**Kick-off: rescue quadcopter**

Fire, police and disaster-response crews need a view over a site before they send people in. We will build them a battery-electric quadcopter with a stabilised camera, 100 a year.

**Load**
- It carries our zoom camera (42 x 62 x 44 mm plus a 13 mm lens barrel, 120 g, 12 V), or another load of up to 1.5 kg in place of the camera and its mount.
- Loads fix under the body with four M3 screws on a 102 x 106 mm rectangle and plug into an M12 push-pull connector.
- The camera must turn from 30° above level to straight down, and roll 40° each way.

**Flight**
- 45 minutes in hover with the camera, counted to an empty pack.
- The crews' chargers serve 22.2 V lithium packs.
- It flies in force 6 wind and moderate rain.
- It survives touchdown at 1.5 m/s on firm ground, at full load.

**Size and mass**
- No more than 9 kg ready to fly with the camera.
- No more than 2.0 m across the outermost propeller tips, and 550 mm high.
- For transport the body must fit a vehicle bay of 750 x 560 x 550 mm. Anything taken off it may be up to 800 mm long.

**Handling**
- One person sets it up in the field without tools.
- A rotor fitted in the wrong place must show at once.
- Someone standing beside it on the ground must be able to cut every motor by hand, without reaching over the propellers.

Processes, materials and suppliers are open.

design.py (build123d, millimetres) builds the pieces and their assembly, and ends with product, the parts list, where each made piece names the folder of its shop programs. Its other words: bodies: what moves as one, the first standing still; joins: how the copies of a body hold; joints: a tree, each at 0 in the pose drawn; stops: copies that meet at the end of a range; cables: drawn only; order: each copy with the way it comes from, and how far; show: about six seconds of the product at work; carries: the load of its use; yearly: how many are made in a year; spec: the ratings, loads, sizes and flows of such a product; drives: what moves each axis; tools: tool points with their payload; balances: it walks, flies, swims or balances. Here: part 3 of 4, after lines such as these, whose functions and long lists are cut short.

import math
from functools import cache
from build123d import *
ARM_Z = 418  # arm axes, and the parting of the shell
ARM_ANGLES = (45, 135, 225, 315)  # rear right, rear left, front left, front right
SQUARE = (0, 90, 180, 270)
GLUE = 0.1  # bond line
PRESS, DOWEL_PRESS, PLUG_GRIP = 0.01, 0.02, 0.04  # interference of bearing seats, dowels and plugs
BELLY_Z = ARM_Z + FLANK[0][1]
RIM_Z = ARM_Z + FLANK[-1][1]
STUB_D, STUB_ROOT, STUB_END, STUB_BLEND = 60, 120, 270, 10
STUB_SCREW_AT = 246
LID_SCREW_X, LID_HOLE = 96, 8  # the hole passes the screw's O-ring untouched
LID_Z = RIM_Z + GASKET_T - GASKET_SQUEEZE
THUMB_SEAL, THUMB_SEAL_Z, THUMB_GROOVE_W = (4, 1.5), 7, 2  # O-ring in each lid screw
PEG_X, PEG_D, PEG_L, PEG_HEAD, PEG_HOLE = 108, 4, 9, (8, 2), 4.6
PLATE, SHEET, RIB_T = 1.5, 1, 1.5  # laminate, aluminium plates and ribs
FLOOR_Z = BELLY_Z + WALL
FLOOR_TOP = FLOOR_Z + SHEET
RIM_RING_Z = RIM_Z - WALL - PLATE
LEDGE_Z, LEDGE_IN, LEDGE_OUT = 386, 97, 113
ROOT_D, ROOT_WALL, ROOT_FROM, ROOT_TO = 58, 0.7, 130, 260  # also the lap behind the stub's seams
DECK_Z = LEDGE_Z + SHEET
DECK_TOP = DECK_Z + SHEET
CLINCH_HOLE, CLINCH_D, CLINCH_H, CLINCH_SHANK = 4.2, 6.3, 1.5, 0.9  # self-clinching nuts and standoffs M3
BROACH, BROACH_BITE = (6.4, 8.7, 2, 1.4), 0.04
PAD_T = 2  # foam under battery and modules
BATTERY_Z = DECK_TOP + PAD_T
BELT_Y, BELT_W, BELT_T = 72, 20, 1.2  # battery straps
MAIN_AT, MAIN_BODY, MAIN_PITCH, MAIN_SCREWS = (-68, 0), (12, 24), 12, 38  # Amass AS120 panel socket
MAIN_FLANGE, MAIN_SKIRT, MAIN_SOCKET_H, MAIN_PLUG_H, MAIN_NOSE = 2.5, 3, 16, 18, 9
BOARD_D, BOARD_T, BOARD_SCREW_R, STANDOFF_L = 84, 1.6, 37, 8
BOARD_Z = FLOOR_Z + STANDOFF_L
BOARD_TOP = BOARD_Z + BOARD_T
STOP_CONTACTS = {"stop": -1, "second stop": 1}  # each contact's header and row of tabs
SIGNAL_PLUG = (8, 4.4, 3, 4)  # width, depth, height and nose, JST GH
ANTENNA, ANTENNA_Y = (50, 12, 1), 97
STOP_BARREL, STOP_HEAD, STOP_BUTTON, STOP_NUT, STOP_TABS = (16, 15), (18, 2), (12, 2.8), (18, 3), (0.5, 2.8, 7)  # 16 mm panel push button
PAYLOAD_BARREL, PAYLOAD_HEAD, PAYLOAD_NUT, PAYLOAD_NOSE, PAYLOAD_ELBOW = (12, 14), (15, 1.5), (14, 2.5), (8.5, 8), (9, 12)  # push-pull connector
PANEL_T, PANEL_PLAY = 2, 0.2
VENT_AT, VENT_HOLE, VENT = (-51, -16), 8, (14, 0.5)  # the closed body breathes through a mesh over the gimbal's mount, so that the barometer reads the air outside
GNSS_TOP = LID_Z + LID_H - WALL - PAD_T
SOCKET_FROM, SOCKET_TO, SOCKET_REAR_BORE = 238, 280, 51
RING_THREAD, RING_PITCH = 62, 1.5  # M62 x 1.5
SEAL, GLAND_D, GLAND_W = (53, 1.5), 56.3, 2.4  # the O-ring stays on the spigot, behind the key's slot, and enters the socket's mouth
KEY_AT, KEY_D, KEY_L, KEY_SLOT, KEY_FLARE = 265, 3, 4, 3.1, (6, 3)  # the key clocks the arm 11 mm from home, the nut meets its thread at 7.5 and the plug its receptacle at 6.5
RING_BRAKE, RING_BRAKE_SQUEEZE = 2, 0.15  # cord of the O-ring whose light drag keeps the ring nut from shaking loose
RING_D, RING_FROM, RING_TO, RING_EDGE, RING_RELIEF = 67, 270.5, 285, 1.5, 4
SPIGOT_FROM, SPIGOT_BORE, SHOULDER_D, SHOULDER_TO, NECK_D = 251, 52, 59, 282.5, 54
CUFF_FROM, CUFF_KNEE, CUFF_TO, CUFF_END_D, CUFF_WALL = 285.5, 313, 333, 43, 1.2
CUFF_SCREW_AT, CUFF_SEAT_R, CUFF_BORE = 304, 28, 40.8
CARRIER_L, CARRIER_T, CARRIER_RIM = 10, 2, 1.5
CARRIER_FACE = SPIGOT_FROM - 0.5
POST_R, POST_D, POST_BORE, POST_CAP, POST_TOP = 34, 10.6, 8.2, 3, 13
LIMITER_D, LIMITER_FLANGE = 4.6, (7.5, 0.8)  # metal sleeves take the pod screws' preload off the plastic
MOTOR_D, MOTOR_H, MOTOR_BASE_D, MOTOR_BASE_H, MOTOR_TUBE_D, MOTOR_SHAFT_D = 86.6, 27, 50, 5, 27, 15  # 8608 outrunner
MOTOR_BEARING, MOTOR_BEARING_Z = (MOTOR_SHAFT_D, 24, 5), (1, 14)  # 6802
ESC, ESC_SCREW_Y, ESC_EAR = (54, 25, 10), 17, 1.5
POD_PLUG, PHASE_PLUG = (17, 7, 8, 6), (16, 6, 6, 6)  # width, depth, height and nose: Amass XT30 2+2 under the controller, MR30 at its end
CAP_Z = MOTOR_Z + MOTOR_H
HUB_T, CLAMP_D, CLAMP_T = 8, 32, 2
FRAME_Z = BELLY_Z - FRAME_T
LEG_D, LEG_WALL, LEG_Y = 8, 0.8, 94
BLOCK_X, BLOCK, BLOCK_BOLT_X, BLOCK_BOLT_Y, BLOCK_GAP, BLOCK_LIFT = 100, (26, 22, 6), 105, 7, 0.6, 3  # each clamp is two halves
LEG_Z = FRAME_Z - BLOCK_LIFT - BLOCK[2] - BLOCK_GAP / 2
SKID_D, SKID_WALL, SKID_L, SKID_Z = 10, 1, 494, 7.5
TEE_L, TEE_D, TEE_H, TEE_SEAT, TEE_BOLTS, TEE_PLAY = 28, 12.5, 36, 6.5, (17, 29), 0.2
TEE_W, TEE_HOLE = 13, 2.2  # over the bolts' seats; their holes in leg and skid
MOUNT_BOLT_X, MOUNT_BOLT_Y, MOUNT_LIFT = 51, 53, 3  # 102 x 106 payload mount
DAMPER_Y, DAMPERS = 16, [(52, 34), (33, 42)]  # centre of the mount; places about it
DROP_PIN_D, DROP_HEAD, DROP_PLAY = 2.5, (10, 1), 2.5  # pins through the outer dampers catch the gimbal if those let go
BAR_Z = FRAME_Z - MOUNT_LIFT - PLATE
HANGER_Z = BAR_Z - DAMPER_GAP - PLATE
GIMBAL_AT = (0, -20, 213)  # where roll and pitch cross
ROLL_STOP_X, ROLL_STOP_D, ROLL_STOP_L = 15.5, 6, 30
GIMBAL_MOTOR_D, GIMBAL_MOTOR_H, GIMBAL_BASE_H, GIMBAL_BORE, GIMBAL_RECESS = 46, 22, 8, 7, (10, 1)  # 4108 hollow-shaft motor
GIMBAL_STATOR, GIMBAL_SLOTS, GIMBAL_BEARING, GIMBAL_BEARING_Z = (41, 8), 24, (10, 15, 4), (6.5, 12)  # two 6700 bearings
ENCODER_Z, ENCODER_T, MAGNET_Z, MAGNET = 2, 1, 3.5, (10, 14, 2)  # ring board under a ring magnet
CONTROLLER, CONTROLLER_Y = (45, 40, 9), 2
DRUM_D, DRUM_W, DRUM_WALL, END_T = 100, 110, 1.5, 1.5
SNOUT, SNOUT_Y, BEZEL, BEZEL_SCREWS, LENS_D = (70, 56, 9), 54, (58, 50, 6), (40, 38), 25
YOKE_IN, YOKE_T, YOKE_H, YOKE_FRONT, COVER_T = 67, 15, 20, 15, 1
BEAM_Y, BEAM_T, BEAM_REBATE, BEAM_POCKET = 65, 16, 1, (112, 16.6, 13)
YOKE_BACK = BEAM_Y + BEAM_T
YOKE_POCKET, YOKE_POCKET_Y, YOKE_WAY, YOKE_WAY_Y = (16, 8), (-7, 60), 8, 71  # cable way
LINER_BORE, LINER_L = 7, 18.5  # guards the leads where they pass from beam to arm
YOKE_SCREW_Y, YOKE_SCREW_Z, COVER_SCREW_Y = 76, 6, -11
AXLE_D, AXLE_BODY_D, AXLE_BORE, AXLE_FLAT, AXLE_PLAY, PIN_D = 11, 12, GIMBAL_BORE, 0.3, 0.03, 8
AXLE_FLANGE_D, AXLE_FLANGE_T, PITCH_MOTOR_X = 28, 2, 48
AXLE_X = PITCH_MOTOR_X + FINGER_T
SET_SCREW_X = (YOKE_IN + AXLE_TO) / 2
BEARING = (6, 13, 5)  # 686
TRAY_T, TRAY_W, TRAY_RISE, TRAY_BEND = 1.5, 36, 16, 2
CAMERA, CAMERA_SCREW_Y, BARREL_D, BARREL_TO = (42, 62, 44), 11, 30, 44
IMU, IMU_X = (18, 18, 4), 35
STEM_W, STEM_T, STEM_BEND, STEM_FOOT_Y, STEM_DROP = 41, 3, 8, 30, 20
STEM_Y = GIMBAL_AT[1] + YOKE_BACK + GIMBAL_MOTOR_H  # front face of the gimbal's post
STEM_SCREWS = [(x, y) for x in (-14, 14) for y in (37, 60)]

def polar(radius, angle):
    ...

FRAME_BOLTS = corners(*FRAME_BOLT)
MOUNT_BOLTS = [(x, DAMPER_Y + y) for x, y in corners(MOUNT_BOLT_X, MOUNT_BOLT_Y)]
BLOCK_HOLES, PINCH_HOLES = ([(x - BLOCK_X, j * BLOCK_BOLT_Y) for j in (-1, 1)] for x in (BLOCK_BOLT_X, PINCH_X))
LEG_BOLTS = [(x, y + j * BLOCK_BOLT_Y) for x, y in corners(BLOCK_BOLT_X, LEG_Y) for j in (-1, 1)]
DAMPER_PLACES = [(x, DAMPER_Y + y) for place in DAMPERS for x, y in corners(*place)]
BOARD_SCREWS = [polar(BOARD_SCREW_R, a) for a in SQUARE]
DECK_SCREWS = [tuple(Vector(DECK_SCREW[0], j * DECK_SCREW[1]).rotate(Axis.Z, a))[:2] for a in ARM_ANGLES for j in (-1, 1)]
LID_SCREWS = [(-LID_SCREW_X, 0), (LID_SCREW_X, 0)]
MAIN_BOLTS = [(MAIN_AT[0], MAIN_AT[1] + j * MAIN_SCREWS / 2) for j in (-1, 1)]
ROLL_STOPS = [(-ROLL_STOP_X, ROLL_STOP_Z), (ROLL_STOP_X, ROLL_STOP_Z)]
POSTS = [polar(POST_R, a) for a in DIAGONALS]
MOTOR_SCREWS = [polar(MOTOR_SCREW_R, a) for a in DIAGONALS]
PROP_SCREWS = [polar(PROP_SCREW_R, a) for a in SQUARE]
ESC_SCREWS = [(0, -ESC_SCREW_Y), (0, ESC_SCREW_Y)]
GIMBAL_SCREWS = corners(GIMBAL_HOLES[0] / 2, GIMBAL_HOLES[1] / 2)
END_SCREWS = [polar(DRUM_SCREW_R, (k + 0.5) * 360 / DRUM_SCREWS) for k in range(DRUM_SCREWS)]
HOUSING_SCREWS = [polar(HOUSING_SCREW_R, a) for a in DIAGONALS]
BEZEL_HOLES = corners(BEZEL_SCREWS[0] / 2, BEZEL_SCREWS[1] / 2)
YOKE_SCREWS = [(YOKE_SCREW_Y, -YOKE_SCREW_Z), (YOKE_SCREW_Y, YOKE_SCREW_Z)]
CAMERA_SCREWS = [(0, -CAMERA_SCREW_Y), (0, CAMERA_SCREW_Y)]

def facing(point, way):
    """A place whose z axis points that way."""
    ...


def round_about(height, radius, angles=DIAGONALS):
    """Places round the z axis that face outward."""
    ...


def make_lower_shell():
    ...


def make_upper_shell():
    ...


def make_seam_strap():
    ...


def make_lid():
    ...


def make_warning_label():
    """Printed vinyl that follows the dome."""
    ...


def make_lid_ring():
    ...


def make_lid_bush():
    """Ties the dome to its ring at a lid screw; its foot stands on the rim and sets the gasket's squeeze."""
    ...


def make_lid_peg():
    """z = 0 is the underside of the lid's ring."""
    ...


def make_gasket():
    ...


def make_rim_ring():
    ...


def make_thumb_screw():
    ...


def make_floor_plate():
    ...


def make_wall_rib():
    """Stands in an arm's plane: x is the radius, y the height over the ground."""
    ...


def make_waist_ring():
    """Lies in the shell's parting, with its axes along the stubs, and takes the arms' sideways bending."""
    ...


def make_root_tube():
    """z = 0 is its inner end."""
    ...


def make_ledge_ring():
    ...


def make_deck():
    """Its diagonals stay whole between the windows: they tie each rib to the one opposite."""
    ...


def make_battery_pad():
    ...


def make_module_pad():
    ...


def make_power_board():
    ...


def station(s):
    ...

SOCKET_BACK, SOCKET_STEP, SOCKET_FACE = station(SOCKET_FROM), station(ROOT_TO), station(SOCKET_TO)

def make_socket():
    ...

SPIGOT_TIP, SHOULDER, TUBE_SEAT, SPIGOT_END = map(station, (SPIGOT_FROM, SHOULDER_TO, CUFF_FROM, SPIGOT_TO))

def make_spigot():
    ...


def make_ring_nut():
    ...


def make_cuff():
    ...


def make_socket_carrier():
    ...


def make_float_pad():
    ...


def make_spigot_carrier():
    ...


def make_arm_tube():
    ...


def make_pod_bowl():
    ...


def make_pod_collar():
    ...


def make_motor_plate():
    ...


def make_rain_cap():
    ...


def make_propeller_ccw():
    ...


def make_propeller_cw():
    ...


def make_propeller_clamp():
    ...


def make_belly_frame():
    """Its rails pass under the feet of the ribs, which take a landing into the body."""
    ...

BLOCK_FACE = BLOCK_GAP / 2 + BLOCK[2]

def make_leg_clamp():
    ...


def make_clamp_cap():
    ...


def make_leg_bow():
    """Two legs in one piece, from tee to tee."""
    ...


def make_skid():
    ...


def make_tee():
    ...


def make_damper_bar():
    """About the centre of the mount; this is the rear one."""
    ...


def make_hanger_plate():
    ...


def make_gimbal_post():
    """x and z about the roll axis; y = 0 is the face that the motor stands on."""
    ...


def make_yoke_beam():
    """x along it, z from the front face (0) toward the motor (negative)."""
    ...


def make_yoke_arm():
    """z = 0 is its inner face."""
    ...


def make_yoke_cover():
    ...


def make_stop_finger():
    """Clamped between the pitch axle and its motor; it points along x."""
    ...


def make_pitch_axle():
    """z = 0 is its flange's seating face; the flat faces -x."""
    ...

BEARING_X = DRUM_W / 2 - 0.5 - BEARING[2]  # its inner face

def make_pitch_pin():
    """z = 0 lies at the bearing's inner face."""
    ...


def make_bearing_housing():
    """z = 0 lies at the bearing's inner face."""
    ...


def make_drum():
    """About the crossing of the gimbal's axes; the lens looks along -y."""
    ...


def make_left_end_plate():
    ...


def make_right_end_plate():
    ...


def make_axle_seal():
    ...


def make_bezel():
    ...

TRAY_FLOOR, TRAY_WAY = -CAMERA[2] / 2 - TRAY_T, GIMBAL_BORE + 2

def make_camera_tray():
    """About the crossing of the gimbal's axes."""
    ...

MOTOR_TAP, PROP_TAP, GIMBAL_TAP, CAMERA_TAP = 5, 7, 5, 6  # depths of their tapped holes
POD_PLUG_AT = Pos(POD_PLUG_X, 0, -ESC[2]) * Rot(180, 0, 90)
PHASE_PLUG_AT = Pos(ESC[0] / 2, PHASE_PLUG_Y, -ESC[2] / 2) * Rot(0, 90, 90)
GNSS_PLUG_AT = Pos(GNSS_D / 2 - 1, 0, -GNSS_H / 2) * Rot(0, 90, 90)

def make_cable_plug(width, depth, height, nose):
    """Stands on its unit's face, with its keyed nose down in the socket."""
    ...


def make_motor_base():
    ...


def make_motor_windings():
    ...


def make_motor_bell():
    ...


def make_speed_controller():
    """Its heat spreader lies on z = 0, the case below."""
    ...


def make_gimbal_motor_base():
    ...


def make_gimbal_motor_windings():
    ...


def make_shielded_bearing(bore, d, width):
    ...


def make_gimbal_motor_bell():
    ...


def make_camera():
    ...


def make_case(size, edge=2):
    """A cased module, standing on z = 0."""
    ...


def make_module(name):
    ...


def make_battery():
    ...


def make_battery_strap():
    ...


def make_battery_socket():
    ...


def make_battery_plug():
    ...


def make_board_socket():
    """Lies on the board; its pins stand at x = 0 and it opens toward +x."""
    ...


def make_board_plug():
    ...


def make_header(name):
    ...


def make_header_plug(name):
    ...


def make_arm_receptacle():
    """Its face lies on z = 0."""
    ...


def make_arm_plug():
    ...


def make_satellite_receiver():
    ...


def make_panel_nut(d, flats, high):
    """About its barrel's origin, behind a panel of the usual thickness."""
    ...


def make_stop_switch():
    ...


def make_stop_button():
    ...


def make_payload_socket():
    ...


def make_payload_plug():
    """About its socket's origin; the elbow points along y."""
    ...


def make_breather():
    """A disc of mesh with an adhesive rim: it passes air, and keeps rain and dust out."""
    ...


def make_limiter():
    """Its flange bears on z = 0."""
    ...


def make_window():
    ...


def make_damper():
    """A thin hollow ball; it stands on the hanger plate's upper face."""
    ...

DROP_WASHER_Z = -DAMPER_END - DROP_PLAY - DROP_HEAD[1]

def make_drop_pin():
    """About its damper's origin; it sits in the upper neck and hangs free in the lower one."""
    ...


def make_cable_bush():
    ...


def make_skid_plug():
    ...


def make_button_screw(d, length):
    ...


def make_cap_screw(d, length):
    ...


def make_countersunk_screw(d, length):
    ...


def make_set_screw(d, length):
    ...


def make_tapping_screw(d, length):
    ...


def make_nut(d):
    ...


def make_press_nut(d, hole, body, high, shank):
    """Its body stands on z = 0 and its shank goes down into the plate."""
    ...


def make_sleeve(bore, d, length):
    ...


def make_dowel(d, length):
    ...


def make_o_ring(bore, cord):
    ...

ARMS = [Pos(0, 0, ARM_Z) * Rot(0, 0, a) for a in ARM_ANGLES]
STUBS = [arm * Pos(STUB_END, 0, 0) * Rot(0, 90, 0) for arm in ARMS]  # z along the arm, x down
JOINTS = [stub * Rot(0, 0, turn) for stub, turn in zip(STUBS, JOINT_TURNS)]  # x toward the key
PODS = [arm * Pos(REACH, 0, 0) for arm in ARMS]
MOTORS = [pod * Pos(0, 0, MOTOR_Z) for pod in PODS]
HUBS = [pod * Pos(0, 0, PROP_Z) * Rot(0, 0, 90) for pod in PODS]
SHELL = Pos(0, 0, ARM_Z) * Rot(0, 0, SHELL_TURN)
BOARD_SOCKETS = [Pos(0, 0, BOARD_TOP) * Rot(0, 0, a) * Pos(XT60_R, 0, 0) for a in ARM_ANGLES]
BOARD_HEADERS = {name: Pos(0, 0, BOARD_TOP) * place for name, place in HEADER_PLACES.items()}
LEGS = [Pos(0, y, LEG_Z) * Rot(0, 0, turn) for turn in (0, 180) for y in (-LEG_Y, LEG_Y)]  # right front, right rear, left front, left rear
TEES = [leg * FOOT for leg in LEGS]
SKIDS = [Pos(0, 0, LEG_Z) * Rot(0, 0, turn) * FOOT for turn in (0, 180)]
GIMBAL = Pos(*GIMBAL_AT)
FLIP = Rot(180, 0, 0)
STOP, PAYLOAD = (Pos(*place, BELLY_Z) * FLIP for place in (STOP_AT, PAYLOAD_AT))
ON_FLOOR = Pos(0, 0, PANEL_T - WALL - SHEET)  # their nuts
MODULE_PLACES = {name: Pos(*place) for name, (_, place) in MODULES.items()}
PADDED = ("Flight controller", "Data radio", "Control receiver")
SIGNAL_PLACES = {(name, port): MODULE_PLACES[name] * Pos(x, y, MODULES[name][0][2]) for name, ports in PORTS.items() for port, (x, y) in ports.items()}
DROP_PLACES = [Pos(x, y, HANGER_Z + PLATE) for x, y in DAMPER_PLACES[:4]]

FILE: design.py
def side(x):
    """A place on the pitch axis: z points away from the camera, x to the rear."""
    return GIMBAL * Plane(origin=(x, 0, 0), x_dir=(0, 1, 0), z_dir=(math.copysign(1, x), 0, 0)).location


def ahead(y):
    """A place on the roll axis: z points forward."""
    return GIMBAL * Plane.XZ.offset(-y).location


GIMBAL_MOTORS = ROLL_MOTOR, PITCH_MOTOR = ahead(YOKE_BACK + GIMBAL_MOTOR_H), side(-PITCH_MOTOR_X) * FLIP

if __name__ == "__main__":
    lower_shell, upper_shell, seam_strap, wall_rib, module_pad = make_lower_shell(), make_upper_shell(), make_seam_strap(), make_wall_rib(), make_module_pad()
    root_tube, socket, spigot, ring_nut, cuff, arm_tube = make_root_tube(), make_socket(), make_spigot(), make_ring_nut(), make_cuff(), make_arm_tube()
    pod_bowl, pod_collar, pinch_screw = make_pod_bowl(), make_pod_collar(), make_countersunk_screw(3, 12)
    socket_carrier, float_pad, spigot_carrier, receptacle, arm_plug = make_socket_carrier(), make_float_pad(), make_spigot_carrier(), make_arm_receptacle(), make_arm_plug()
    motor_plate, motor_base, windings, bell, esc = make_motor_plate(), make_motor_base(), make_motor_windings(), make_motor_bell(), make_speed_controller()
    rain_cap, ccw, cw, propeller_clamp, limiter = make_rain_cap(), make_propeller_ccw(), make_propeller_cw(), make_propeller_clamp(), make_limiter()
    leg_bow, leg_clamp, clamp_cap, skid, tee, skid_plug = make_leg_bow(), make_leg_clamp(), make_clamp_cap(), make_skid(), make_tee(), make_skid_plug()
    damper_bar, damper, drop_pin, yoke_arm, yoke_cover = make_damper_bar(), make_damper(), make_drop_pin(), make_yoke_arm(), make_yoke_cover()
    gimbal_base, gimbal_bell, thumb_screw, strap = make_gimbal_motor_base(), make_gimbal_motor_bell(), make_thumb_screw(), make_battery_strap()
    board_socket, board_plug, antenna = make_board_socket(), make_board_plug(), make_case(ANTENNA)
    stop_header, stop_header_plug = make_header("stop"), make_header_plug("stop")
    pod_plug, phase_plug, signal_plug = make_cable_plug(*POD_PLUG), make_cable_plug(*PHASE_PLUG), make_cable_plug(*SIGNAL_PLUG)
    key_pin, o_ring, standoff = make_dowel(KEY_D, KEY_L), make_o_ring(*SEAL), make_sleeve(3, CLINCH_HOLE, STANDOFF_L)
    lid_bush, screw_seal, ring_brake = make_lid_bush(), make_o_ring(*THUMB_SEAL), make_o_ring(SHOULDER_D, RING_BRAKE)
    leg_spacer, mount_spacer, roll_stop = make_sleeve(4.2, 8, BLOCK_LIFT), make_sleeve(3.2, 6, MOUNT_LIFT), make_sleeve(3, ROLL_STOP_D, ROLL_STOP_L)
    clinch_nut, rim_nut = make_press_nut(3, CLINCH_HOLE, CLINCH_D, CLINCH_H, CLINCH_SHANK), make_press_nut(4, BROACH[0] + BROACH_BITE, *BROACH[1:])
    nut_m2, nut_m4, drop_washer = make_nut(2), make_nut(4), make_sleeve(DROP_PIN_D - PLUG_GRIP, *DROP_HEAD)
    countersunk, tee_bolt, set_screw, tapping = make_countersunk_screw(3, 8), make_cap_screw(2, 16), make_set_screw(3, 8), make_tapping_screw(2.2, 6.5)
    motor_bearing, gimbal_bearing, gimbal_windings = make_shielded_bearing(*MOTOR_BEARING), make_shielded_bearing(*GIMBAL_BEARING), make_gimbal_motor_windings()
    encoder, magnet, cable_bush = make_sleeve(GIMBAL_BORE, GIMBAL_BEARING[1], ENCODER_T), make_sleeve(*MAGNET), make_cable_bush()
    button = make_button_screw

    assembly = Compound(children=[
        SHELL * lower_shell,  # Lower shell-1
        SHELL * upper_shell,  # Upper shell-1

        *[Pos(0, 0, ARM_Z) * Rot(0, 0, a) * seam_strap for a in SQUARE],  # Seam strap
        Pos(0, 0, FLOOR_Z) * make_floor_plate(),  # Floor plate-1
        *[Pos(x, y, FLOOR_TOP) * clinch_nut for x, y in FRAME_BOLTS + MOUNT_BOLTS],  # Floor nut
        *[Pos(x, y, FLOOR_Z) * standoff for x, y in BOARD_SCREWS],  # Board standoff
        *[Rot(0, 0, a) * Rot(90, 0, 0) * Pos(0, 0, -RIB_T / 2) * wall_rib for a in ARM_ANGLES],  # Wall rib
        SHELL * Pos(0, 0, -SHEET / 2) * make_waist_ring(),  # Waist ring-1
        *[stub * Pos(0, 0, station(ROOT_FROM)) * root_tube for stub in STUBS],  # Root tube
        Pos(0, 0, LEDGE_Z) * make_ledge_ring(),  # Ledge ring-1
        *[Pos(x, y, LEDGE_Z) * FLIP * clinch_nut for x, y in DECK_SCREWS],  # Ledge nut
        Pos(0, 0, RIM_RING_Z) * make_rim_ring(),  # Rim ring-1
        *[Pos(x, y, RIM_RING_Z) * FLIP * rim_nut for x, y in LID_SCREWS],  # Rim nut
        STOP * make_stop_switch(),  # Stop switch-1
        STOP * make_stop_button(),  # Stop button-1
        STOP * ON_FLOOR * make_panel_nut(STOP_BARREL[0], *STOP_NUT),  # Stop nut-1
        PAYLOAD * make_payload_socket(),  # Payload socket-1
        PAYLOAD * ON_FLOOR * make_panel_nut(PAYLOAD_BARREL[0], *PAYLOAD_NUT),  # Payload nut-1
        PAYLOAD * make_payload_plug(),  # Payload plug-1
        Pos(*VENT_AT, FLOOR_TOP) * make_breather(),  # Breather-1
        Pos(0, 0, RIM_Z) * make_gasket(),  # Gasket-1
        Pos(0, 0, LID_Z) * make_lid(),  # Lid-1
        Pos(0, 0, LID_Z) * make_warning_label(),  # Warning label-1
        Pos(0, 0, LID_Z) * make_lid_ring(),  # Lid ring-1
        Pos(PEG_X, 0, LID_Z) * make_lid_peg(),  # Lid peg-1
        *[Pos(x, y, LID_Z + PLATE) * thumb_screw for x, y in LID_SCREWS],  # Thumb screw
        *[Pos(x, y, LID_Z + PLATE + THUMB_SEAL_Z) * screw_seal for x, y in LID_SCREWS],  # Screw seal
        *[Rot(0, 0, turn) * Pos(LID_SCREW_X, 0, LID_Z) * lid_bush for turn in (180, 0)],  # Lid bush
        Pos(0, 0, GNSS_TOP) * make_satellite_receiver(),  # Satellite receiver-1
        Pos(0, 0, GNSS_TOP) * GNSS_PLUG_AT * signal_plug,  # Satellite plug-1
        *[MODULE_PLACES[name] * Pos(0, 0, -PAD_T) * module_pad for name in PADDED],  # Module pad
        Pos(0, 0, GNSS_TOP) * module_pad,  # Module pad-4
        MODULE_PLACES["Flight controller"] * make_module("Flight controller"),  # Flight controller-1
        MODULE_PLACES["Video link"] * make_module("Video link"),  # Video link-1
        MODULE_PLACES["Data radio"] * make_module("Data radio"),  # Data radio-1
        MODULE_PLACES["Control receiver"] * make_module("Control receiver"),  # Control receiver-1
        *[place * signal_plug for place in SIGNAL_PLACES.values()],  # Signal plug
        Pos(0, 0, BOARD_Z) * make_power_board(),  # Power board-1
        *[Pos(x, y, BOARD_TOP) * button(3, 6) for x, y in BOARD_SCREWS],  # Board screw
        *[place * board_socket for place in BOARD_SOCKETS],  # Board socket
        *[place * board_plug for place in BOARD_SOCKETS],  # Board plug
        BOARD_HEADERS["flight"] * make_header("flight"),  # Flight header-1
        BOARD_HEADERS["flight"] * make_header_plug("flight"),  # Flight header plug-1
        BOARD_HEADERS["video"] * make_header("video"),  # Header-1
        BOARD_HEADERS["video"] * make_header_plug("video"),  # Header plug-1
        BOARD_HEADERS["gimbal"] * make_header("gimbal"),  # Gimbal header-1
        BOARD_HEADERS["gimbal"] * make_header_plug("gimbal"),  # Gimbal header plug-1
        *[BOARD_HEADERS[name] * stop_header for name in STOP_CONTACTS],  # Stop header
        *[BOARD_HEADERS[name] * stop_header_plug for name in STOP_CONTACTS],  # Stop header plug
        Pos(0, 0, DECK_Z) * make_deck(),  # Deck-1
        *[Pos(x, y, DECK_TOP) * button(3, 5) for x, y in DECK_SCREWS],  # Deck screw
        *[Pos(0, j * ANTENNA_Y, FLOOR_Z) * antenna for j in (-1, 1)],  # Aerial
        Pos(*MAIN_AT, DECK_TOP) * make_battery_socket(),  # Battery socket-1
        *[Pos(x, y, DECK_TOP + MAIN_FLANGE) * button(3, 6) for x, y in MAIN_BOLTS],  # Socket bolt
        *[Pos(x, y, DECK_Z) * FLIP * clinch_nut for x, y in MAIN_BOLTS],  # Socket nut
        Pos(*MAIN_AT, DECK_TOP + MAIN_SOCKET_H) * make_battery_plug(),  # Battery plug-1
        Pos(0, 0, DECK_TOP) * make_battery_pad(),  # Battery pad-1
        Pos(0, 0, BATTERY_Z) * make_battery(),  # Battery-1
        *[Pos(0, y, DECK_Z) * strap for y in (-BELT_Y, BELT_Y)],  # Battery strap
        *[joint * socket for joint in JOINTS],  # Socket
        *[joint * facing((ROOT_D / 2 - 0.1, 0, station(KEY_AT)), (-1, 0, 0)) * key_pin for joint in JOINTS],  # Key pin
        *[joint * Pos(0, 0, SOCKET_FACE - GLAND_W / 2) * o_ring for joint in JOINTS],  # Arm seal
        *[joint * Pos(0, 0, station(CARRIER_FACE) - CARRIER_L) * socket_carrier for joint in JOINTS],  # Socket carrier
        *[joint * Pos(0, 0, station(CARRIER_FACE) - CARRIER_L + CARRIER_T) * float_pad for joint in JOINTS],  # Float pad
        *[joint * Pos(0, 0, station(CARRIER_FACE)) * receptacle for joint in JOINTS],  # Arm receptacle
        *[joint * place * button(3, 6) for joint in JOINTS for place in round_about(station(STUB_SCREW_AT), STUB_D / 2)],  # Stub screw
        *[joint * spigot for joint in JOINTS],  # Spigot
        *[joint * ring_nut for joint in JOINTS],  # Ring nut
        *[joint * Pos(0, 0, (SOCKET_FACE + SHOULDER) / 2) * ring_brake for joint in JOINTS],  # Nut ring
        *[joint * cuff for joint in JOINTS],  # Cuff
        *[joint * place * button(4, 10) for joint in JOINTS for place in round_about(station(CUFF_SCREW_AT), CUFF_SEAT_R)],  # Cuff screw
        *[joint * Pos(0, 0, station(SPIGOT_FROM)) * spigot_carrier for joint in JOINTS],  # Spigot carrier
        *[joint * Pos(0, 0, station(SPIGOT_FROM)) * arm_plug for joint in JOINTS],  # Arm plug
        *[stub * Pos(0, 0, station(CUFF_FROM)) * arm_tube for stub in STUBS],  # Arm tube
        *[place * pod_bowl for place in PODS],  # Pod bowl
        *[place * pod_collar for place in PODS[::2]],  # Pod collar
        *[place * pod_collar for place in PODS[1::2]],  # Orange collar
        *[place * Pos(x, y, POST_TOP - POST_CAP) * FLIP * limiter for place in PODS for x, y in POSTS],  # Limiter
        *[place * Pos(0, 0, POST_TOP) * motor_plate for place in PODS],  # Motor plate
        *[place * Pos(x, y, POST_TOP - POST_CAP - LIMITER_FLANGE[1]) * FLIP * button(3, 8) for place in PODS for x, y in POSTS],  # Pod screw
        *[place * Pos(x, y, POST_TOP + 0.1) * FLIP * countersunk for place in PODS for x, y in MOTOR_SCREWS],  # Motor screw
        *[place * Pos(0, 0, POST_TOP) * esc for place in PODS],  # Speed controller
        *[place * Pos(x, y, POST_TOP - ESC_EAR) * FLIP * button(2.5, 4) for place in PODS for x, y in ESC_SCREWS],  # Controller screw
        *[place * Pos(0, 0, POST_TOP) * POD_PLUG_AT * pod_plug for place in PODS],  # Pod plug
        *[place * Pos(0, 0, POST_TOP) * PHASE_PLUG_AT * phase_plug for place in PODS],  # Phase plug
        *[place * motor_base for place in MOTORS],  # Motor base
        *[place * windings for place in MOTORS],  # Motor windings
        *[place * Pos(0, 0, z) * motor_bearing for place in MOTORS for z in MOTOR_BEARING_Z],  # Motor bearing
        *[place * bell for place in MOTORS],  # Motor bell
        *[place * Pos(0, 0, CAP_Z) * rain_cap for place in PODS],  # Rain cap
        *[hub * cw for hub in HUBS[::2]],  # Clockwise propeller
        *[hub * ccw for hub in HUBS[1::2]],  # Anticlockwise propeller
        *[hub * Pos(0, 0, HUB_T / 2) * propeller_clamp for hub in HUBS],  # Propeller clamp
        *[hub * Pos(x, y, HUB_T / 2 + CLAMP_T) * button(3, 16) for hub in HUBS for x, y in PROP_SCREWS],  # Propeller screw
        Pos(0, 0, FRAME_Z) * make_belly_frame(),  # Belly frame-1
        *[Pos(x, y, FRAME_Z) * FLIP * button(3, 8) for x, y in FRAME_BOLTS],  # Frame screw
        *[Pos(x, y, BELLY_Z) * button(4, 25) for x, y in LEG_BOLTS],  # Clamp bolt
        *[Pos(x, y, FRAME_Z - BLOCK_LIFT) * leg_spacer for x, y in LEG_BOLTS],  # Clamp spacer
        *[Pos(x, y, LEG_Z - BLOCK_FACE) * FLIP * nut_m4 for x, y in LEG_BOLTS],  # Clamp nut
        *[place * Pos(BLOCK_X, 0, 0) * leg_clamp for place in LEGS],  # Leg clamp
        *[place * Pos(BLOCK_X, 0, 0) * FLIP * clamp_cap for place in LEGS],  # Clamp cap
        *[place * Pos(BLOCK_X + x, y, 0.1 - BLOCK_FACE) * FLIP * pinch_screw for place in LEGS for x, y in PINCH_HOLES],  # Pinch screw
        *[Pos(0, y, LEG_Z) * leg_bow for y in (-LEG_Y, LEG_Y)],  # Leg bow
        *[place * tee for place in TEES],  # Tee
        *[place * facing((TEE_W / 2, 0, z), (1, 0, 0)) * tee_bolt for place in TEES for z in (0, *TEE_BOLTS)],  # Tee bolt
        *[place * facing((-TEE_W / 2, 0, z), (-1, 0, 0)) * nut_m2 for place in TEES for z in (0, *TEE_BOLTS)],  # Tee nut
        *[place * skid for place in SKIDS],  # Skid
        *[place * facing((0, j * SKID_L / 2, 0), (0, j, 0)) * skid_plug for place in SKIDS for j in (-1, 1)],  # Skid plug
        *[Pos(x, y, FRAME_Z - MOUNT_LIFT) * mount_spacer for x, y in MOUNT_BOLTS],  # Mount spacer
        *[Pos(x, y, BAR_Z) * FLIP * button(3, 12) for x, y in MOUNT_BOLTS],  # Mount screw
        *[Pos(0, DAMPER_Y, BAR_Z) * Rot(0, 0, turn) * damper_bar for turn in (180, 0)],  # Damper bar
        *[Pos(x, y, HANGER_Z + PLATE) * damper for x, y in DAMPER_PLACES],  # Damper
        *[place * drop_pin for place in DROP_PLACES],  # Drop pin
        *[place * Pos(0, 0, DROP_WASHER_Z) * drop_washer for place in DROP_PLACES],  # Drop washer
        Pos(0, DAMPER_Y, HANGER_Z) * make_hanger_plate(),  # Hanger plate-1
        Pos(0, CONTROLLER_Y, HANGER_Z + PLATE) * make_case(CONTROLLER),  # Gimbal controller-1
        Pos(0, STEM_Y, GIMBAL_AT[2]) * make_gimbal_post(),  # Gimbal post-1
        *[Pos(x, y, HANGER_Z + PLATE) * button(3, 5) for x, y in STEM_SCREWS],  # Post screw
        *[ROLL_MOTOR * Pos(x, z) * roll_stop for x, z in ROLL_STOPS],  # Roll stop
        *[ROLL_MOTOR * Pos(x, z, -STEM_T) * FLIP * button(3, 8) for x, z in ROLL_STOPS],  # Roll stop screw
        *[place * cable_bush for place in (ROLL_MOTOR * Pos(0, 0, -STEM_T) * FLIP, ahead(BEAM_Y + BEAM_POCKET[2]))],  # Cable bush
        *[place * gimbal_base for place in GIMBAL_MOTORS],  # Gimbal motor base
        *[place * gimbal_windings for place in GIMBAL_MOTORS],  # Gimbal motor windings
        *[place * Pos(0, 0, z) * gimbal_bearing for place in GIMBAL_MOTORS for z in GIMBAL_BEARING_Z],  # Gimbal motor bearing
        *[place * Pos(0, 0, ENCODER_Z) * encoder for place in GIMBAL_MOTORS],  # Encoder board
        *[place * Pos(0, 0, MAGNET_Z) * magnet for place in GIMBAL_MOTORS],  # Encoder magnet
        *[place * gimbal_bell for place in GIMBAL_MOTORS],  # Gimbal motor bell
        *[ROLL_MOTOR * Pos(x, y, -STEM_T) * FLIP * button(2.5, 6) for x, y in GIMBAL_SCREWS],  # Roll base screw
        *[ahead(BEAM_Y + BEAM_POCKET[2]) * Pos(x, y) * button(2.5, 6) for x, y in GIMBAL_SCREWS],  # Roll bell screw
        ahead(BEAM_Y) * make_yoke_beam(),  # Yoke beam-1
        *[side(i * YOKE_IN) * yoke_arm for i in (-1, 1)],  # Yoke arm
        side(-BEAM_POCKET[0] / 2) * Pos(YOKE_WAY_Y, 0, -0.2) * make_sleeve(LINER_BORE, YOKE_WAY - GLUE, LINER_L),  # Corner bush-1
        *[side(i * (YOKE_IN + YOKE_T)) * yoke_cover for i in (-1, 1)],  # Yoke cover
        *[side(i * (YOKE_IN + YOKE_T + COVER_T)) * Pos(y, z) * button(3, 22) for i in (-1, 1) for y, z in YOKE_SCREWS],  # Yoke screw
        *[side(i * (YOKE_IN + YOKE_T + COVER_T)) * Pos(COVER_SCREW_Y, 0) * button(2.5, 6) for i in (-1, 1)],  # Cover screw
        *[side(i * SET_SCREW_X) * facing((-8 - seat, 0, 0), (-1, 0, 0)) * set_screw for i, seat in ((-1, AXLE_D / 2 - AXLE_FLAT), (1, AXLE_D / 2))],  # Axle set screw
        side(-PITCH_MOTOR_X) * make_stop_finger(),  # Stop finger-1
        side(-AXLE_X) * make_pitch_axle(),  # Pitch axle-1
        *[side(-AXLE_X - AXLE_FLANGE_T) * Pos(y, z) * button(2.5, 6) for y, z in GIMBAL_SCREWS],  # Pitch base screw
        *[PITCH_MOTOR * Pos(y, z, GIMBAL_MOTOR_H + TRAY_T) * button(2.5, 6) for y, z in GIMBAL_SCREWS],  # Pitch bell screw
        side(BEARING_X) * make_pitch_pin(),  # Pitch pin-1
        side(BEARING_X) * make_sleeve(BEARING[0], 8.2, BEARING[2]),  # Bearing inner ring-1
        side(BEARING_X) * make_sleeve(8.6, BEARING[1], BEARING[2]),  # Bearing outer ring-1
        side(BEARING_X) * make_bearing_housing(),  # Bearing housing-1
        *[side(DRUM_W / 2) * Pos(y, z) * button(2.5, 8) for y, z in HOUSING_SCREWS],  # Housing screw
        GIMBAL * make_camera_tray(),  # Camera tray-1
        GIMBAL * make_camera(),  # Camera-1
        *[GIMBAL * Pos(x, y, TRAY_FLOOR) * FLIP * button(3, 6) for x, y in CAMERA_SCREWS],  # Camera screw
        GIMBAL * Pos(IMU_X, 0, TRAY_FLOOR + TRAY_T) * make_case(IMU),  # Inertial sensor-1
        GIMBAL * make_drum(),  # Drum-1
        side(END_T - DRUM_W / 2) * make_left_end_plate(),  # Left end plate-1
        side(-DRUM_W / 2) * make_axle_seal(),  # Axle seal-1
        side(DRUM_W / 2 - END_T) * make_right_end_plate(),  # Right end plate-1
        *[side(i * DRUM_W / 2) * Pos(y, z) * tapping for i in (-1, 1) for y, z in END_SCREWS],  # Drum screw
        ahead(GLUE - SNOUT_Y) * make_window(),  # Window-1
        ahead(-SNOUT_Y) * make_bezel(),  # Bezel-1
        *[ahead(-SNOUT_Y - END_T) * Pos(x, z) * tapping for x, z in BEZEL_HOLES],  # Bezel screw
    ])


GLOSS, SATIN, LAMINATE = "#0d0e11 paint", "#1c1d20 paint", "#202124 plastic"
BLACK_ALU, BLACK_PRINT = "black anodised", "#1c1d20 plastic"
ORANGE = "#f26a1b paint"  # marks the anticlockwise propellers and their pods
ALU, HARD_ALU, SHEET_ALU, PHENOLIC = "aluminium 6061-T6", "aluminium 7075-T6", "aluminium 5052-H32", "phenolic laminate"
SPRINGY_STEEL = "alloy steel 42CrMo4"
ARM_NUMBERS = (1, 2, 3, 4)
# Diagonal rotors turn the same way, as they must for the craft to steer.
ROTORS = ("rear right rotor", "rear left rotor", "front left rotor", "front right rotor")
MOTOR = "brushless outrunner motor 8608, 170 KV, 22.2 V, 24 A"
GIMBAL_MOTOR = "brushless gimbal motor 4108, hollow shaft, magnetic encoder, 12 V 1 A"
STOP_SWITCH = "panel push button 16 mm, latching, flush, two changeover contacts, 3 A"
PAYLOAD_SOCKET = "sealed push-pull panel socket M12, 10 contacts, 2 A, with its nut"
HEADER_PIECES = {"flight": "Flight header", "video": "Header", "gimbal": "Gimbal header", "stop": "Stop header"}
HEADER_COPIES, HEADER_PLUG_COPIES = ([*[f"{piece}{end}-1" for piece in HEADER_PIECES.values()], f"Stop header{end}-2"] for end in ("", " plug"))


def made(name, material, finish, **more):
    return {name: {"folder": name.lower().replace(" ", "_"), "material": material, "finish": finish, **more}}


def bought(name, what, finish=None, material=None, grams=None, **more):
    given = {"bought": what, "finish": finish, "material": material, "grams": grams, **more}
    return {name: {key: value for key, value in given.items() if value is not None}}


def tapped(d, pitch, places, start, end):
    return [{"male": False, "d": d, "pitch": pitch, "from": [x, y, start], "to": [x, y, end]} for x, y in places]


def threaded(d, pitch, length):
    return [{"male": True, "d": d, "pitch": pitch, "from": [0, 0, 0], "to": [0, 0, -length]}]


def copies(name, numbers):
    return [f"{name}-{n}" for n in (range(1, numbers + 1) if isinstance(numbers, int) else numbers)]


def of_arm(name, n, each=1):
    """The copies on arm, leg or side n."""
    return copies(name, range((n - 1) * each + 1, n * each + 1))


def spot(place, *point):
    return list((place * Pos(*point)).position)


def way(place, *direction):
    return [round(v, 9) for v in (place * Pos(*direction)).position - place.position]


def gimbal_stator(n):
    return [f"Gimbal motor base-{n}", f"Gimbal motor windings-{n}", *of_arm("Gimbal motor bearing", n, 2), f"Encoder board-{n}"]


def gimbal_motor(n):
    return [*gimbal_stator(n), f"Gimbal motor bell-{n}", f"Encoder magnet-{n}"]


def propeller(n):
    return f"{'Clockwise' if n % 2 else 'Anticlockwise'} propeller-{(n + 1) // 2}"


def collar(n):
    return f"{'Pod' if n % 2 else 'Orange'} collar-{(n + 1) // 2}"


PIECES = {
    **made("Lower shell", "PC", GLOSS),
    **made("Upper shell", "PC", GLOSS),
    **made("Lid", "PC", "#e6e6ee paint"),
    **made("Lid bush", "PA12", BLACK_PRINT),
    **made("Seam strap", "PA12", BLACK_PRINT),
    **made("Lid peg", "PA12", BLACK_PRINT),
    **made("Floor plate", ALU, "aluminium"),
    **made("Wall rib", ALU, "aluminium"),
    **made("Waist ring", ALU, "aluminium"),
    **made("Root tube", ALU, "aluminium"),
    **made("Ledge ring", ALU, "aluminium"),
    **made("Rim ring", PHENOLIC, LAMINATE),
    **made("Lid ring", PHENOLIC, LAMINATE),
    **made("Deck", ALU, BLACK_ALU),
    **made("Gasket", "foam", "black foam"),
    **made("Battery pad", "foam", "black foam"),
    **made("Module pad", "foam", "black foam"),
    **made("Thumb screw", ALU, "aluminium"),
    **made("Power board", "FR4", "green"),
    **made("Socket", HARD_ALU, BLACK_ALU, threads=[{"male": True, "d": RING_THREAD, "pitch": RING_PITCH, "from": [0, 0, station(SOCKET_TO)], "to": [0, 0, 0]}]),
    **made("Spigot", HARD_ALU, BLACK_ALU),
    **made("Ring nut", ALU, BLACK_ALU, threads=tapped(RING_THREAD, RING_PITCH, [(0, 0)], station(RING_FROM), station(SHOULDER_TO) - RING_RELIEF)),
    **made("Cuff", "PA12", GLOSS),
    **made("Socket carrier", "PA12", BLACK_PRINT),
    **made("Float pad", "rubber EPDM", "black rubber"),
    **made("Spigot carrier", "PA12", BLACK_PRINT),
    **made("Arm tube", ALU, GLOSS),
    **made("Pod bowl", "PC-ABS", GLOSS),
    **made("Pod collar", "PC-ABS", GLOSS),
    **made("Orange collar", "PC-ABS", ORANGE),
    **made("Motor plate", ALU, BLACK_ALU),
    **made("Rain cap", SHEET_ALU, BLACK_ALU),
    **made("Propeller clamp", ALU, BLACK_ALU),
    **made("Belly frame", HARD_ALU, BLACK_ALU),
    **made("Leg clamp", ALU, BLACK_ALU),
    **made("Clamp cap", ALU, BLACK_ALU),
    **made("Leg bow", SPRINGY_STEEL, SATIN),
    **made("Skid", HARD_ALU, BLACK_ALU),
    **made("Tee", "PA12", BLACK_PRINT),
    **made("Damper bar", PHENOLIC, LAMINATE),
    **made("Hanger plate", PHENOLIC, LAMINATE),
    **made("Gimbal post", SHEET_ALU, BLACK_ALU),
    **made("Yoke beam", ALU, BLACK_ALU),
    **made("Yoke arm", ALU, BLACK_ALU),
    **made("Yoke cover", SHEET_ALU, BLACK_ALU),
    **made("Pitch axle", HARD_ALU, BLACK_ALU),
    **made("Stop finger", SHEET_ALU, "aluminium"),
    **made("Axle seal", "felt", "black felt"),
    **made("Pitch pin", "stainless steel 303", "stainless steel"),
    **made("Bearing housing", ALU, "aluminium"),
    **made("Camera tray", SHEET_ALU, BLACK_ALU),
    **made("Drum", "PA12", SATIN),
    **made("Left end plate", PHENOLIC, LAMINATE),
    **made("Right end plate", PHENOLIC, LAMINATE),
    **made("Bezel", SHEET_ALU, BLACK_ALU),
    **bought("Clockwise propeller", "carbon propeller 28 x 9.2 inch, clockwise, balanced", GLOSS, "carbon fibre", 92),
    **bought("Anticlockwise propeller", "carbon propeller 28 x 9.2 inch, anticlockwise, painted orange, then balanced", ORANGE, "carbon fibre", 92),
    **bought("Motor base", MOTOR, BLACK_ALU, "aluminium 7075", 28, threads=tapped(3, 0.5, MOTOR_SCREWS, 0, MOTOR_TAP)),
    **bought("Motor windings", MOTOR, "copper", "copper on silicon steel", 112),
    **bought("Motor bearing", MOTOR, "steel", "bearing steel", 7),
    **bought("Motor bell", MOTOR, "grey anodised", "aluminium and steel", 86, threads=tapped(3, 0.5, PROP_SCREWS, MOTOR_H, MOTOR_H - PROP_TAP)),
    **bought("Gimbal motor base", GIMBAL_MOTOR, BLACK_ALU, "aluminium", 20, threads=tapped(2.5, 0.45, GIMBAL_SCREWS, 0, GIMBAL_TAP)),
    **bought("Gimbal motor windings", GIMBAL_MOTOR, "copper", "copper on silicon steel", 36),
    **bought("Gimbal motor bearing", GIMBAL_MOTOR, "steel", "bearing steel", 1.5),
    **bought("Encoder board", GIMBAL_MOTOR, "green plastic", "FR4", 0.4),
    **bought("Encoder magnet", GIMBAL_MOTOR, "nickel", "neodymium", 1.1),
    **bought("Gimbal motor bell", GIMBAL_MOTOR, BLACK_ALU, "aluminium and steel", 30, threads=tapped(2.5, 0.45, GIMBAL_SCREWS, GIMBAL_MOTOR_H, GIMBAL_MOTOR_H - GIMBAL_TAP)),
    **bought("Speed controller", "brushless speed controller 40 A, 6S, potted, with heat spreader", "#b3261e paint", "aluminium", 35),
    **bought("Battery", "lithium polymer battery pack 6S 22.2 V 22 Ah 25C, with protection board and thermistor", "#3a4a63 plastic", "lithium polymer", 2500),
    **bought("Battery strap", "hook-and-loop battery strap 20 x 400", "#c0281e fabric", "fabric", 7, flexible=True),
    **bought("Battery socket", "AS120 panel socket, 120 A", "black plastic", "PA6", 12),
    **bought("Battery plug", "AS120 anti-spark plug, 120 A", "black plastic", "PA6", 12),
    **bought("Stop switch", STOP_SWITCH, "stainless steel", "stainless steel 304", 13.7, threads=threaded(STOP_BARREL[0], 1, STOP_BARREL[1])),
    **bought("Stop button", STOP_SWITCH, "stainless steel", "stainless steel 304", 2.3),
    **bought("Stop nut", STOP_SWITCH, "nickel", "nickel brass", 2.4, threads=tapped(STOP_BARREL[0], 1, [(0, 0)], -PANEL_T, -PANEL_T - STOP_NUT[1])),
    **bought("Payload socket", PAYLOAD_SOCKET, "black plastic", "PBT", 4, threads=threaded(PAYLOAD_BARREL[0], 1, PAYLOAD_BARREL[1])),
    **bought("Payload nut", PAYLOAD_SOCKET, "nickel", "nickel brass", 1.2, threads=tapped(PAYLOAD_BARREL[0], 1, [(0, 0)], -PANEL_T, -PANEL_T - PAYLOAD_NUT[1])),
    **bought("Payload plug", "sealed push-pull elbow plug M12, 10 contacts, 2 A", "black plastic", "PBT", 5),
    **bought("Breather", "self-adhesive breather vent 14 x 0.5, water-repellent mesh, 40 rayl", "black fabric", "PET", 0.1),
    **bought("Board socket", "XT60PW board socket, 30 A", "yellow plastic", "PA6", 4),
    **bought("Board plug", "XT60 cable plug, 30 A", "yellow plastic", "PA6", 4),
    **bought("Header", "JST XH board header, 4 ways, 3 A", "white plastic", "PA6", 0.5),
    **bought("Header plug", "JST XH cable plug, 4 ways, 3 A", "white plastic", "PA6", 0.4),
    **bought("Flight header", "JST XH board header, 5 ways, 3 A", "white plastic", "PA6", 0.6),
    **bought("Flight header plug", "JST XH cable plug, 5 ways, 3 A", "white plastic", "PA6", 0.5),
    **bought("Gimbal header", "JST XH board header, 3 ways, 3 A", "white plastic", "PA6", 0.4),
    **bought("Gimbal header plug", "JST XH cable plug, 3 ways, 3 A", "white plastic", "PA6", 0.3),
    **bought("Stop header", "JST XH board header, 2 ways, 3 A", "white plastic", "PA6", 0.3),
    **bought("Stop header plug", "JST XH cable plug, 2 ways, 3 A", "white plastic", "PA6", 0.2),
    **bought("Arm receptacle", "blind-mate receptacle, 2 power and 2 signal contacts, 30 A", "yellow plastic", "PA6", 5),
    **bought("Arm plug", "blind-mate plug, 2 power and 2 signal contacts, 30 A", "yellow plastic", "PA6", 5),
    **bought("Pod plug", "XT30 cable plug, 2 power and 2 signal contacts, 30 A peak", "yellow plastic", "PA6", 2),
    **bought("Phase plug", "MR30 cable plug, 3 contacts, 30 A peak", "yellow plastic", "PA6", 2),
    **bought("Signal plug", "JST GH cable plug, 6 ways, 1 A", "white plastic", "PA6", 0.2),
    **bought("Satellite plug", "JST GH cable plug, 6 ways, 1 A", "white plastic", "PA6", 0.2),
    **bought("Flight controller", "flight controller module with gyros, accelerometers and barometer, 5 V 3 W", "aluminium", "aluminium", 46),
    **bought("Video link", "video transmitter module, 12 V 6 W", "aluminium", "aluminium", 60),
    **bought("Data radio", "telemetry radio module with its aerial, 5 V 1 W", "dark grey plastic", "ABS", 18),
    **bought("Control receiver", "radio control receiver module with its aerial, 5 V 0.5 W", "black plastic", "ABS", 14),
    **bought("Satellite receiver", "satellite receiver and compass module, 5 V 0.5 W", "black plastic", "ABS", 30),
    **bought("Aerial", "adhesive strip aerial with coaxial lead", "black plastic", "FR4", 2),
    **bought("Warning label", "printed vinyl label 90 x 24 x 0.2: KEEP OUT FROM UNDER, A FAILED ROTOR BRINGS IT DOWN", "yellow plastic", "PVC", 0.6),
    **bought("Gimbal controller", "two-axis brushless gimbal controller module, 3 to 6S, 1.5 A a motor", BLACK_ALU, "aluminium", 22),
    **bought("Inertial sensor", "inertial sensor module, 5 V", "green plastic", "FR4", 2),

    **bought("Camera", "10x zoom block camera module, 12 V 3 W", "dark grey plastic", "PC", 120, threads=tapped(3, 0.5, CAMERA_SCREWS, -CAMERA[2] / 2, CAMERA_TAP - CAMERA[2] / 2)),
    **bought("Window", "coated optical glass window 30 x 1.5", "clear", "glass", 2.6),
    **bought("Damper", "hollow silicone gimbal damper ball 13 x 10, 1 N/mm", "black rubber", "silicone", 0.6),
    **bought("Drop pin", "nylon anti-drop pin for gimbal dampers, 2.5 x 21", "black plastic", "PA6", 0.3),
    **bought("Drop washer", "nylon push-on washer 2.5 x 10", "black plastic", "PA6", 0.1),
    **bought("Limiter", "flanged aluminium compression limiter M3 x 3", "aluminium", "aluminium", 0.15),
    **bought("Cable bush", "nylon flanged cable bush 7 x 9 x 3", "black plastic", "PA6", 0.1),
    **bought("Corner bush", "nylon tube 7 x 8, cut to length", "black plastic", "PA6", 0.2),
    **bought("Skid plug", "tube end plug for round tube 10 x 1", "black plastic", "PVC", 0.9),
    **bought("Clamp spacer", "aluminium round spacer M4 x 3, plain, outside 8", "aluminium", "aluminium", 0.3),
    **bought("Mount spacer", "aluminium round spacer M3 x 3, plain, outside 6", "aluminium", "aluminium", 0.2),
    **bought("Roll stop", "aluminium round spacer M3 x 30, threaded, outside 6", BLACK_ALU, "aluminium", 1.8, threads=tapped(3, 0.5, [(0, 0)], 0, ROLL_STOP_L)),
    **bought("Bearing inner ring", "BEARING 686"),
    **bought("Bearing outer ring", "BEARING 686"),
    **bought("Arm seal", "ORING 53x1.5"),
    **bought("Nut ring", "ORING 59x2"),
    **bought("Screw seal", "ORING 4x1.5"),
    **bought("Key pin", "ISO2338 3x4", "stainless steel"),
    **bought("Floor nut", "CLINCH M3"),
    **bought("Ledge nut", "CLINCH M3"),
    **bought("Socket nut", "CLINCH M3"),
    **bought("Board standoff", "STANDOFF M3x8"),
    **bought("Rim nut", "knurled broaching nut KF2-M4 for laminate", "stainless steel", "stainless steel 303", threads=tapped(4, 0.7, [(0, 0)], BROACH[2], -BROACH[3])),
    # Screws in metal threads come with a nylon locking patch, since liquid locker cracks polycarbonate; the stub screws are also set in sealant
    **bought("Clamp nut", "ISO10511 M4", "black zinc steel"),
    **bought("Tee nut", "ISO4032 M2", "black zinc steel"),
    **bought("Tee bolt", "ISO4762 M2x16", "black zinc steel"),
    **bought("Motor screw", "ISO10642 M3x8", "stainless steel"),
    **bought("Pinch screw", "ISO10642 M3x12", "black zinc steel"),
    **bought("Axle set screw", "ISO4026 M3x8", "stainless steel"),
    **bought("Drum screw", "TAPPING 2.2x6.5", "black zinc steel"),
    **bought("Bezel screw", "TAPPING 2.2x6.5", "black zinc steel"),
    **{name: {"bought": f"ISO7380 {size}", "finish": "black zinc steel"} for name, size in {
        "Stub screw": "M3x6", "Post screw": "M3x5", "Yoke screw": "M3x22", "Cover screw": "M2.5x6", "Roll base screw": "M2.5x6", "Roll stop screw": "M3x8", "Housing screw": "M2.5x8",
    }.items()},
    **{name: {"bought": f"ISO7380 {size}", "finish": "stainless steel"} for name, size in {
        "Cuff screw": "M4x10", "Propeller screw": "M3x16", "Pod screw": "M3x8", "Controller screw": "M2.5x4", "Board screw": "M3x6", "Deck screw": "M3x5", "Socket bolt": "M3x6", "Frame screw": "M3x8",
        "Clamp bolt": "M4x25", "Mount screw": "M3x12", "Roll bell screw": "M2.5x6", "Pitch base screw": "M2.5x6", "Pitch bell screw": "M2.5x6", "Camera screw": "M3x6",
    }.items()},
}

BODIES = {
    "frame": ["Lower shell-1"],
    **{rotor: [f"Motor bell-{n}", f"Rain cap-{n}", propeller(n), f"Propeller clamp-{n}", *of_arm("Propeller screw", n, 4)] for n, rotor in zip(ARM_NUMBERS, ROTORS)},
    "yoke": [
        "Gimbal motor bell-1", "Encoder magnet-1", "Yoke beam-1", "Cable bush-2", "Corner bush-1", *copies("Roll bell screw", 4), *copies("Yoke arm", 2), *copies("Yoke cover", 2), *copies("Yoke screw", 4), *copies("Cover screw", 2),
        *copies("Axle set screw", 2), "Pitch axle-1", "Stop finger-1", *copies("Pitch base screw", 4), *gimbal_stator(2), "Pitch pin-1", "Bearing inner ring-1",
    ],
    "camera": [
        "Gimbal motor bell-2", "Encoder magnet-2", *copies("Pitch bell screw", 4), "Camera tray-1", "Camera-1", *copies("Camera screw", 2), "Inertial sensor-1", "Bearing outer ring-1", "Bearing housing-1",
        *copies("Housing screw", 4), "Drum-1", "Left end plate-1", "Axle seal-1", "Right end plate-1", *copies("Drum screw", 12), "Window-1", "Bezel-1", *copies("Bezel screw", 4),
    ],
    "stop button": ["Stop button-1"],
}

SHELLS = ("Lower shell-1", "Upper shell-1")
JOINS = [
    ["Floor plate-1", "Lower shell-1", "glue"], ["Rim ring-1", "Upper shell-1", "glue"], ["Gasket-1", "Upper shell-1", "glue"], ["Lid ring-1", "Lid-1", "glue"], ["Lid peg-1", "Lid ring-1", "glue"],
    [*SHELLS, "glue"], *[[bush, other, "glue"] for bush in copies("Lid bush", 2) for other in ("Lid-1", "Lid ring-1")],
    *[[strap, other, "glue"] for strap in copies("Seam strap", 4) for other in (*SHELLS, "Waist ring-1")],
    *[[piece, shell, "glue"] for piece in copies("Root tube", 4) + copies("Socket", 4) for shell in SHELLS],
    *[[rib, other, "glue"] for rib in copies("Wall rib", 4) for other in ("Floor plate-1", "Ledge ring-1", "Waist ring-1", "Rim ring-1", *SHELLS)],
    *[[tube, "Waist ring-1", "glue"] for tube in copies("Root tube", 4)],
    *[[nut, "Floor plate-1", "press"] for nut in copies("Floor nut", 8) + copies("Board standoff", 4)],
    *[[nut, "Ledge ring-1", "press"] for nut in copies("Ledge nut", 8)],
    *[[nut, "Rim ring-1", "press"] for nut in copies("Rim nut", 2)],
    *[[nut, "Deck-1", "press"] for nut in copies("Socket nut", 2)],
    *[[pad, other, "glue"] for pad, module, seat in zip(copies("Module pad", 3), PADDED, ("Floor plate-1", "Lower shell-1", "Lower shell-1")) for other in (seat, f"{module}-1")],
    ["Warning label-1", "Lid-1", "glue"], ["Module pad-4", "Lid-1", "glue"], ["Module pad-4", "Satellite receiver-1", "glue"], ["Battery pad-1", "Deck-1", "glue"], ["Video link-1", "Floor plate-1", "glue"],
    *[[aerial, "Lower shell-1", "glue"] for aerial in copies("Aerial", 2)], ["Breather-1", "Floor plate-1", "glue"],
    *[[strap, "Battery-1", "tie"] for strap in copies("Battery strap", 2)],
    ["Battery plug-1", "Battery socket-1", "press"], ["Payload plug-1", "Payload socket-1", "press"], ["Satellite plug-1", "Satellite receiver-1", "press"],
    *[[plug, f"{module}-1", "press"] for plug, (module, _) in zip(copies("Signal plug", len(SIGNAL_PLACES)), SIGNAL_PLACES)],
    *[[f"{a}-{n}", f"{b}-{n}", how] for n in ARM_NUMBERS for a, b, how in (
        ("Root tube", "Wall rib", "glue"), ("Socket", "Root tube", "glue"), ("Board plug", "Board socket", "press"), ("Key pin", "Socket", "press"), ("Socket carrier", "Socket", "glue"),
        ("Float pad", "Socket carrier", "glue"), ("Arm receptacle", "Float pad", "glue"), ("Spigot carrier", "Spigot", "glue"), ("Arm plug", "Spigot carrier", "glue"),
        ("Arm tube", "Spigot", "glue"), ("Pod bowl", "Arm tube", "glue"),
        ("Pod plug", "Speed controller", "press"), ("Phase plug", "Speed controller", "press"),
    )],
    *[[collar(n), f"{other}-{n}", "glue"] for n in ARM_NUMBERS for other in ("Arm tube", "Pod bowl")],
    *[[limiter, f"Pod bowl-{n}", "glue"] for n in ARM_NUMBERS for limiter in of_arm("Limiter", n, 4)],
    *[[socket, "Power board-1", "solder"] for socket in copies("Board socket", 4) + HEADER_COPIES],
    *[[plug, header, "press"] for plug, header in zip(HEADER_PLUG_COPIES, HEADER_COPIES)],
    *[[f"{half}-{n}", f"Leg bow-{bow}", "clamp"] for n, bow in zip(ARM_NUMBERS, (1, 2, 1, 2)) for half in ("Leg clamp", "Clamp cap")],
    *[[plug, f"Skid-{n}", "glue"] for n in (1, 2) for plug in of_arm("Skid plug", n, 2)],
    *[[damper, plate, "snap"] for damper, (_, y) in zip(copies("Damper", 8), DAMPER_PLACES) for plate in ("Hanger plate-1", "Damper bar-1" if y < DAMPER_Y else "Damper bar-2")],
    *[[f"Drop pin-{n}", f"{other}-{n}", "press"] for n in range(1, 5) for other in ("Damper", "Drop washer")],
    ["Gimbal controller-1", "Hanger plate-1", "glue"], ["Inertial sensor-1", "Camera tray-1", "glue"], ["Window-1", "Drum-1", "glue"], ["Axle seal-1", "Left end plate-1", "glue"],
    ["Cable bush-1", "Gimbal post-1", "glue"], ["Cable bush-2", "Yoke beam-1", "glue"], ["Corner bush-1", "Yoke beam-1", "glue"],
    ["Bearing outer ring-1", "Bearing housing-1", "press"], ["Bearing inner ring-1", "Pitch pin-1", "glue"],
]

ABOVE, BELOW, LEFT, RIGHT, FRONT, REAR = [0, 0, 1], [0, 0, -1], [-1, 0, 0], [1, 0, 0], [0, -1, 0], [0, 1, 0]


def put(what, coming=None, travel=30, **more):
    return {"put": [what] if isinstance(what, str) else what, **({"from": coming, "travel": travel} if coming else {}), **more}


def group(name, *steps):
    return {"group": name, "steps": list(steps)}


def radial_screws(name, n, at, radius):
    return [put(screw, way(JOINTS[n - 1] * place, 0, 0, 1), 15) for screw, place in zip(of_arm(name, n, 4), round_about(station(at), radius))]


def outward(n, length=1):
    return way(ARMS[n - 1], length, 0, 0)


def socket_steps(n):
    out, back = outward(n), outward(n, -1)
    return [
        group(
            f"socket {n}", put(f"Socket-{n}"), put(f"Key pin-{n}", way(JOINTS[n - 1], 1, 0, 0), 10), put(f"Socket carrier-{n}", back, 20), put(f"Float pad-{n}", out, 45), put(f"Arm receptacle-{n}", out, 45),
        ),
        put(f"@socket {n}", out, 30),
    ]


def arm_steps(n):
    out, back = outward(n), outward(n, -1)
    return [
        group(
            f"drive {n}", put([f"Motor base-{n}", f"Motor windings-{n}", *of_arm("Motor bearing", n, 2), f"Motor bell-{n}"]), put(f"Motor plate-{n}", BELOW, 10), put(of_arm("Motor screw", n, 4), BELOW, 12),
            put(f"Speed controller-{n}", BELOW, 15), put(of_arm("Controller screw", n, 2), BELOW, 15), put(f"Phase plug-{n}", out, 10), put(f"Pod plug-{n}", BELOW, 10),
        ),
        group(f"bowl {n}", put(f"Pod bowl-{n}"), put(of_arm("Limiter", n, 4), BELOW, 50)),
        group(
            f"arm {n}", put(f"Spigot-{n}"), put(f"Ring nut-{n}", out, 55), put(f"Arm tube-{n}", out, 40), put(f"Cuff-{n}", out, 235), *radial_screws("Cuff screw", n, CUFF_SCREW_AT, CUFF_SEAT_R),
            put(f"@bowl {n}", BELOW, 40), put(collar(n), ABOVE, 30), put(f"Spigot carrier-{n}", back, 25), put(f"Arm plug-{n}", back, 20), put(f"@drive {n}", ABOVE, 45),
            put(of_arm("Pod screw", n, 4), BELOW, 50), put(f"Nut ring-{n}", back, 45), put(f"Arm seal-{n}", back, 45),
        ),
        put(f"@arm {n}", out, 45),
    ]


def rotor_steps(n):
    return [put(f"Rain cap-{n}", ABOVE, 20), put(propeller(n), ABOVE, 20), put(f"Propeller clamp-{n}", ABOVE, 10), put(of_arm("Propeller screw", n, 4), ABOVE, 20)]


def tee_steps(n):
    tee = TEES[n - 1]
    return [put(of_arm("Tee bolt", n, 3), way(tee, 1, 0, 0), 20), put(of_arm("Tee nut", n, 3), way(tee, -1, 0, 0), 8)]


def skid_steps(n, tees):
    """One skid with its two tees, pushed onto the ends of both bows."""
    plugs = [put(plug, way(SKIDS[n - 1], 0, j, 0), 15) for plug, j in zip(of_arm("Skid plug", n, 2), (-1, 1))]
    return [
        group(f"skid {n}", put(f"Skid-{n}"), put(f"Tee-{tees[0]}", way(SKIDS[n - 1], 0, -1, 0), 180), put(f"Tee-{tees[1]}", way(SKIDS[n - 1], 0, 1, 0), 180), *plugs),
        put(f"@skid {n}", way(SKIDS[n - 1], 0, 0, -1), 35), *tee_steps(tees[0]), *tee_steps(tees[1]),
    ]


ORDER = [
    put("Lower shell-1"),
    put(copies("Aerial", 2), ABOVE, 100),
    group("floor", put("Floor plate-1"), put(copies("Floor nut", 8), ABOVE, 5), put(copies("Board standoff", 4), BELOW, 10)),
    group("ledge", put("Ledge ring-1"), put(copies("Ledge nut", 8), BELOW, 5)),
    group(
        "inner frame", put("Waist ring-1"), *[put(f"Wall rib-{n}", outward(n), 115) for n in ARM_NUMBERS], *[put(f"Root tube-{n}", outward(n), 45) for n in ARM_NUMBERS],
        put("@floor", BELOW, 15), put("@ledge", ABOVE, 80), *[put(strap, [*polar(1, a), 0], 20) for strap, a in zip(copies("Seam strap", 4), SQUARE)],
        *[step for n in ARM_NUMBERS for step in socket_steps(n)],
    ),
    put("@inner frame", ABOVE, 100),
    put(["Stop switch-1", "Stop button-1"], BELOW, 40),
    put("Stop nut-1", path=[[0, 0, 35], [-40, 0, 0], [0, 0, 100]]),
    put("Payload socket-1", BELOW, 20),
    put("Payload nut-1", ABOVE, 100),
    put("Breather-1", ABOVE, 100),
    group("top", put("Rim ring-1"), put(copies("Rim nut", 2), BELOW, 5), put("Upper shell-1", ABOVE, 50), put("Gasket-1", ABOVE, 10)),
    put("@top", ABOVE, 60),
    *[step for n in ARM_NUMBERS for step in radial_screws("Stub screw", n, STUB_SCREW_AT, STUB_D / 2)],
    put(copies("Module pad", 3), ABOVE, 150),
    put(["Flight controller-1", "Control receiver-1", "Video link-1"], ABOVE, 150),
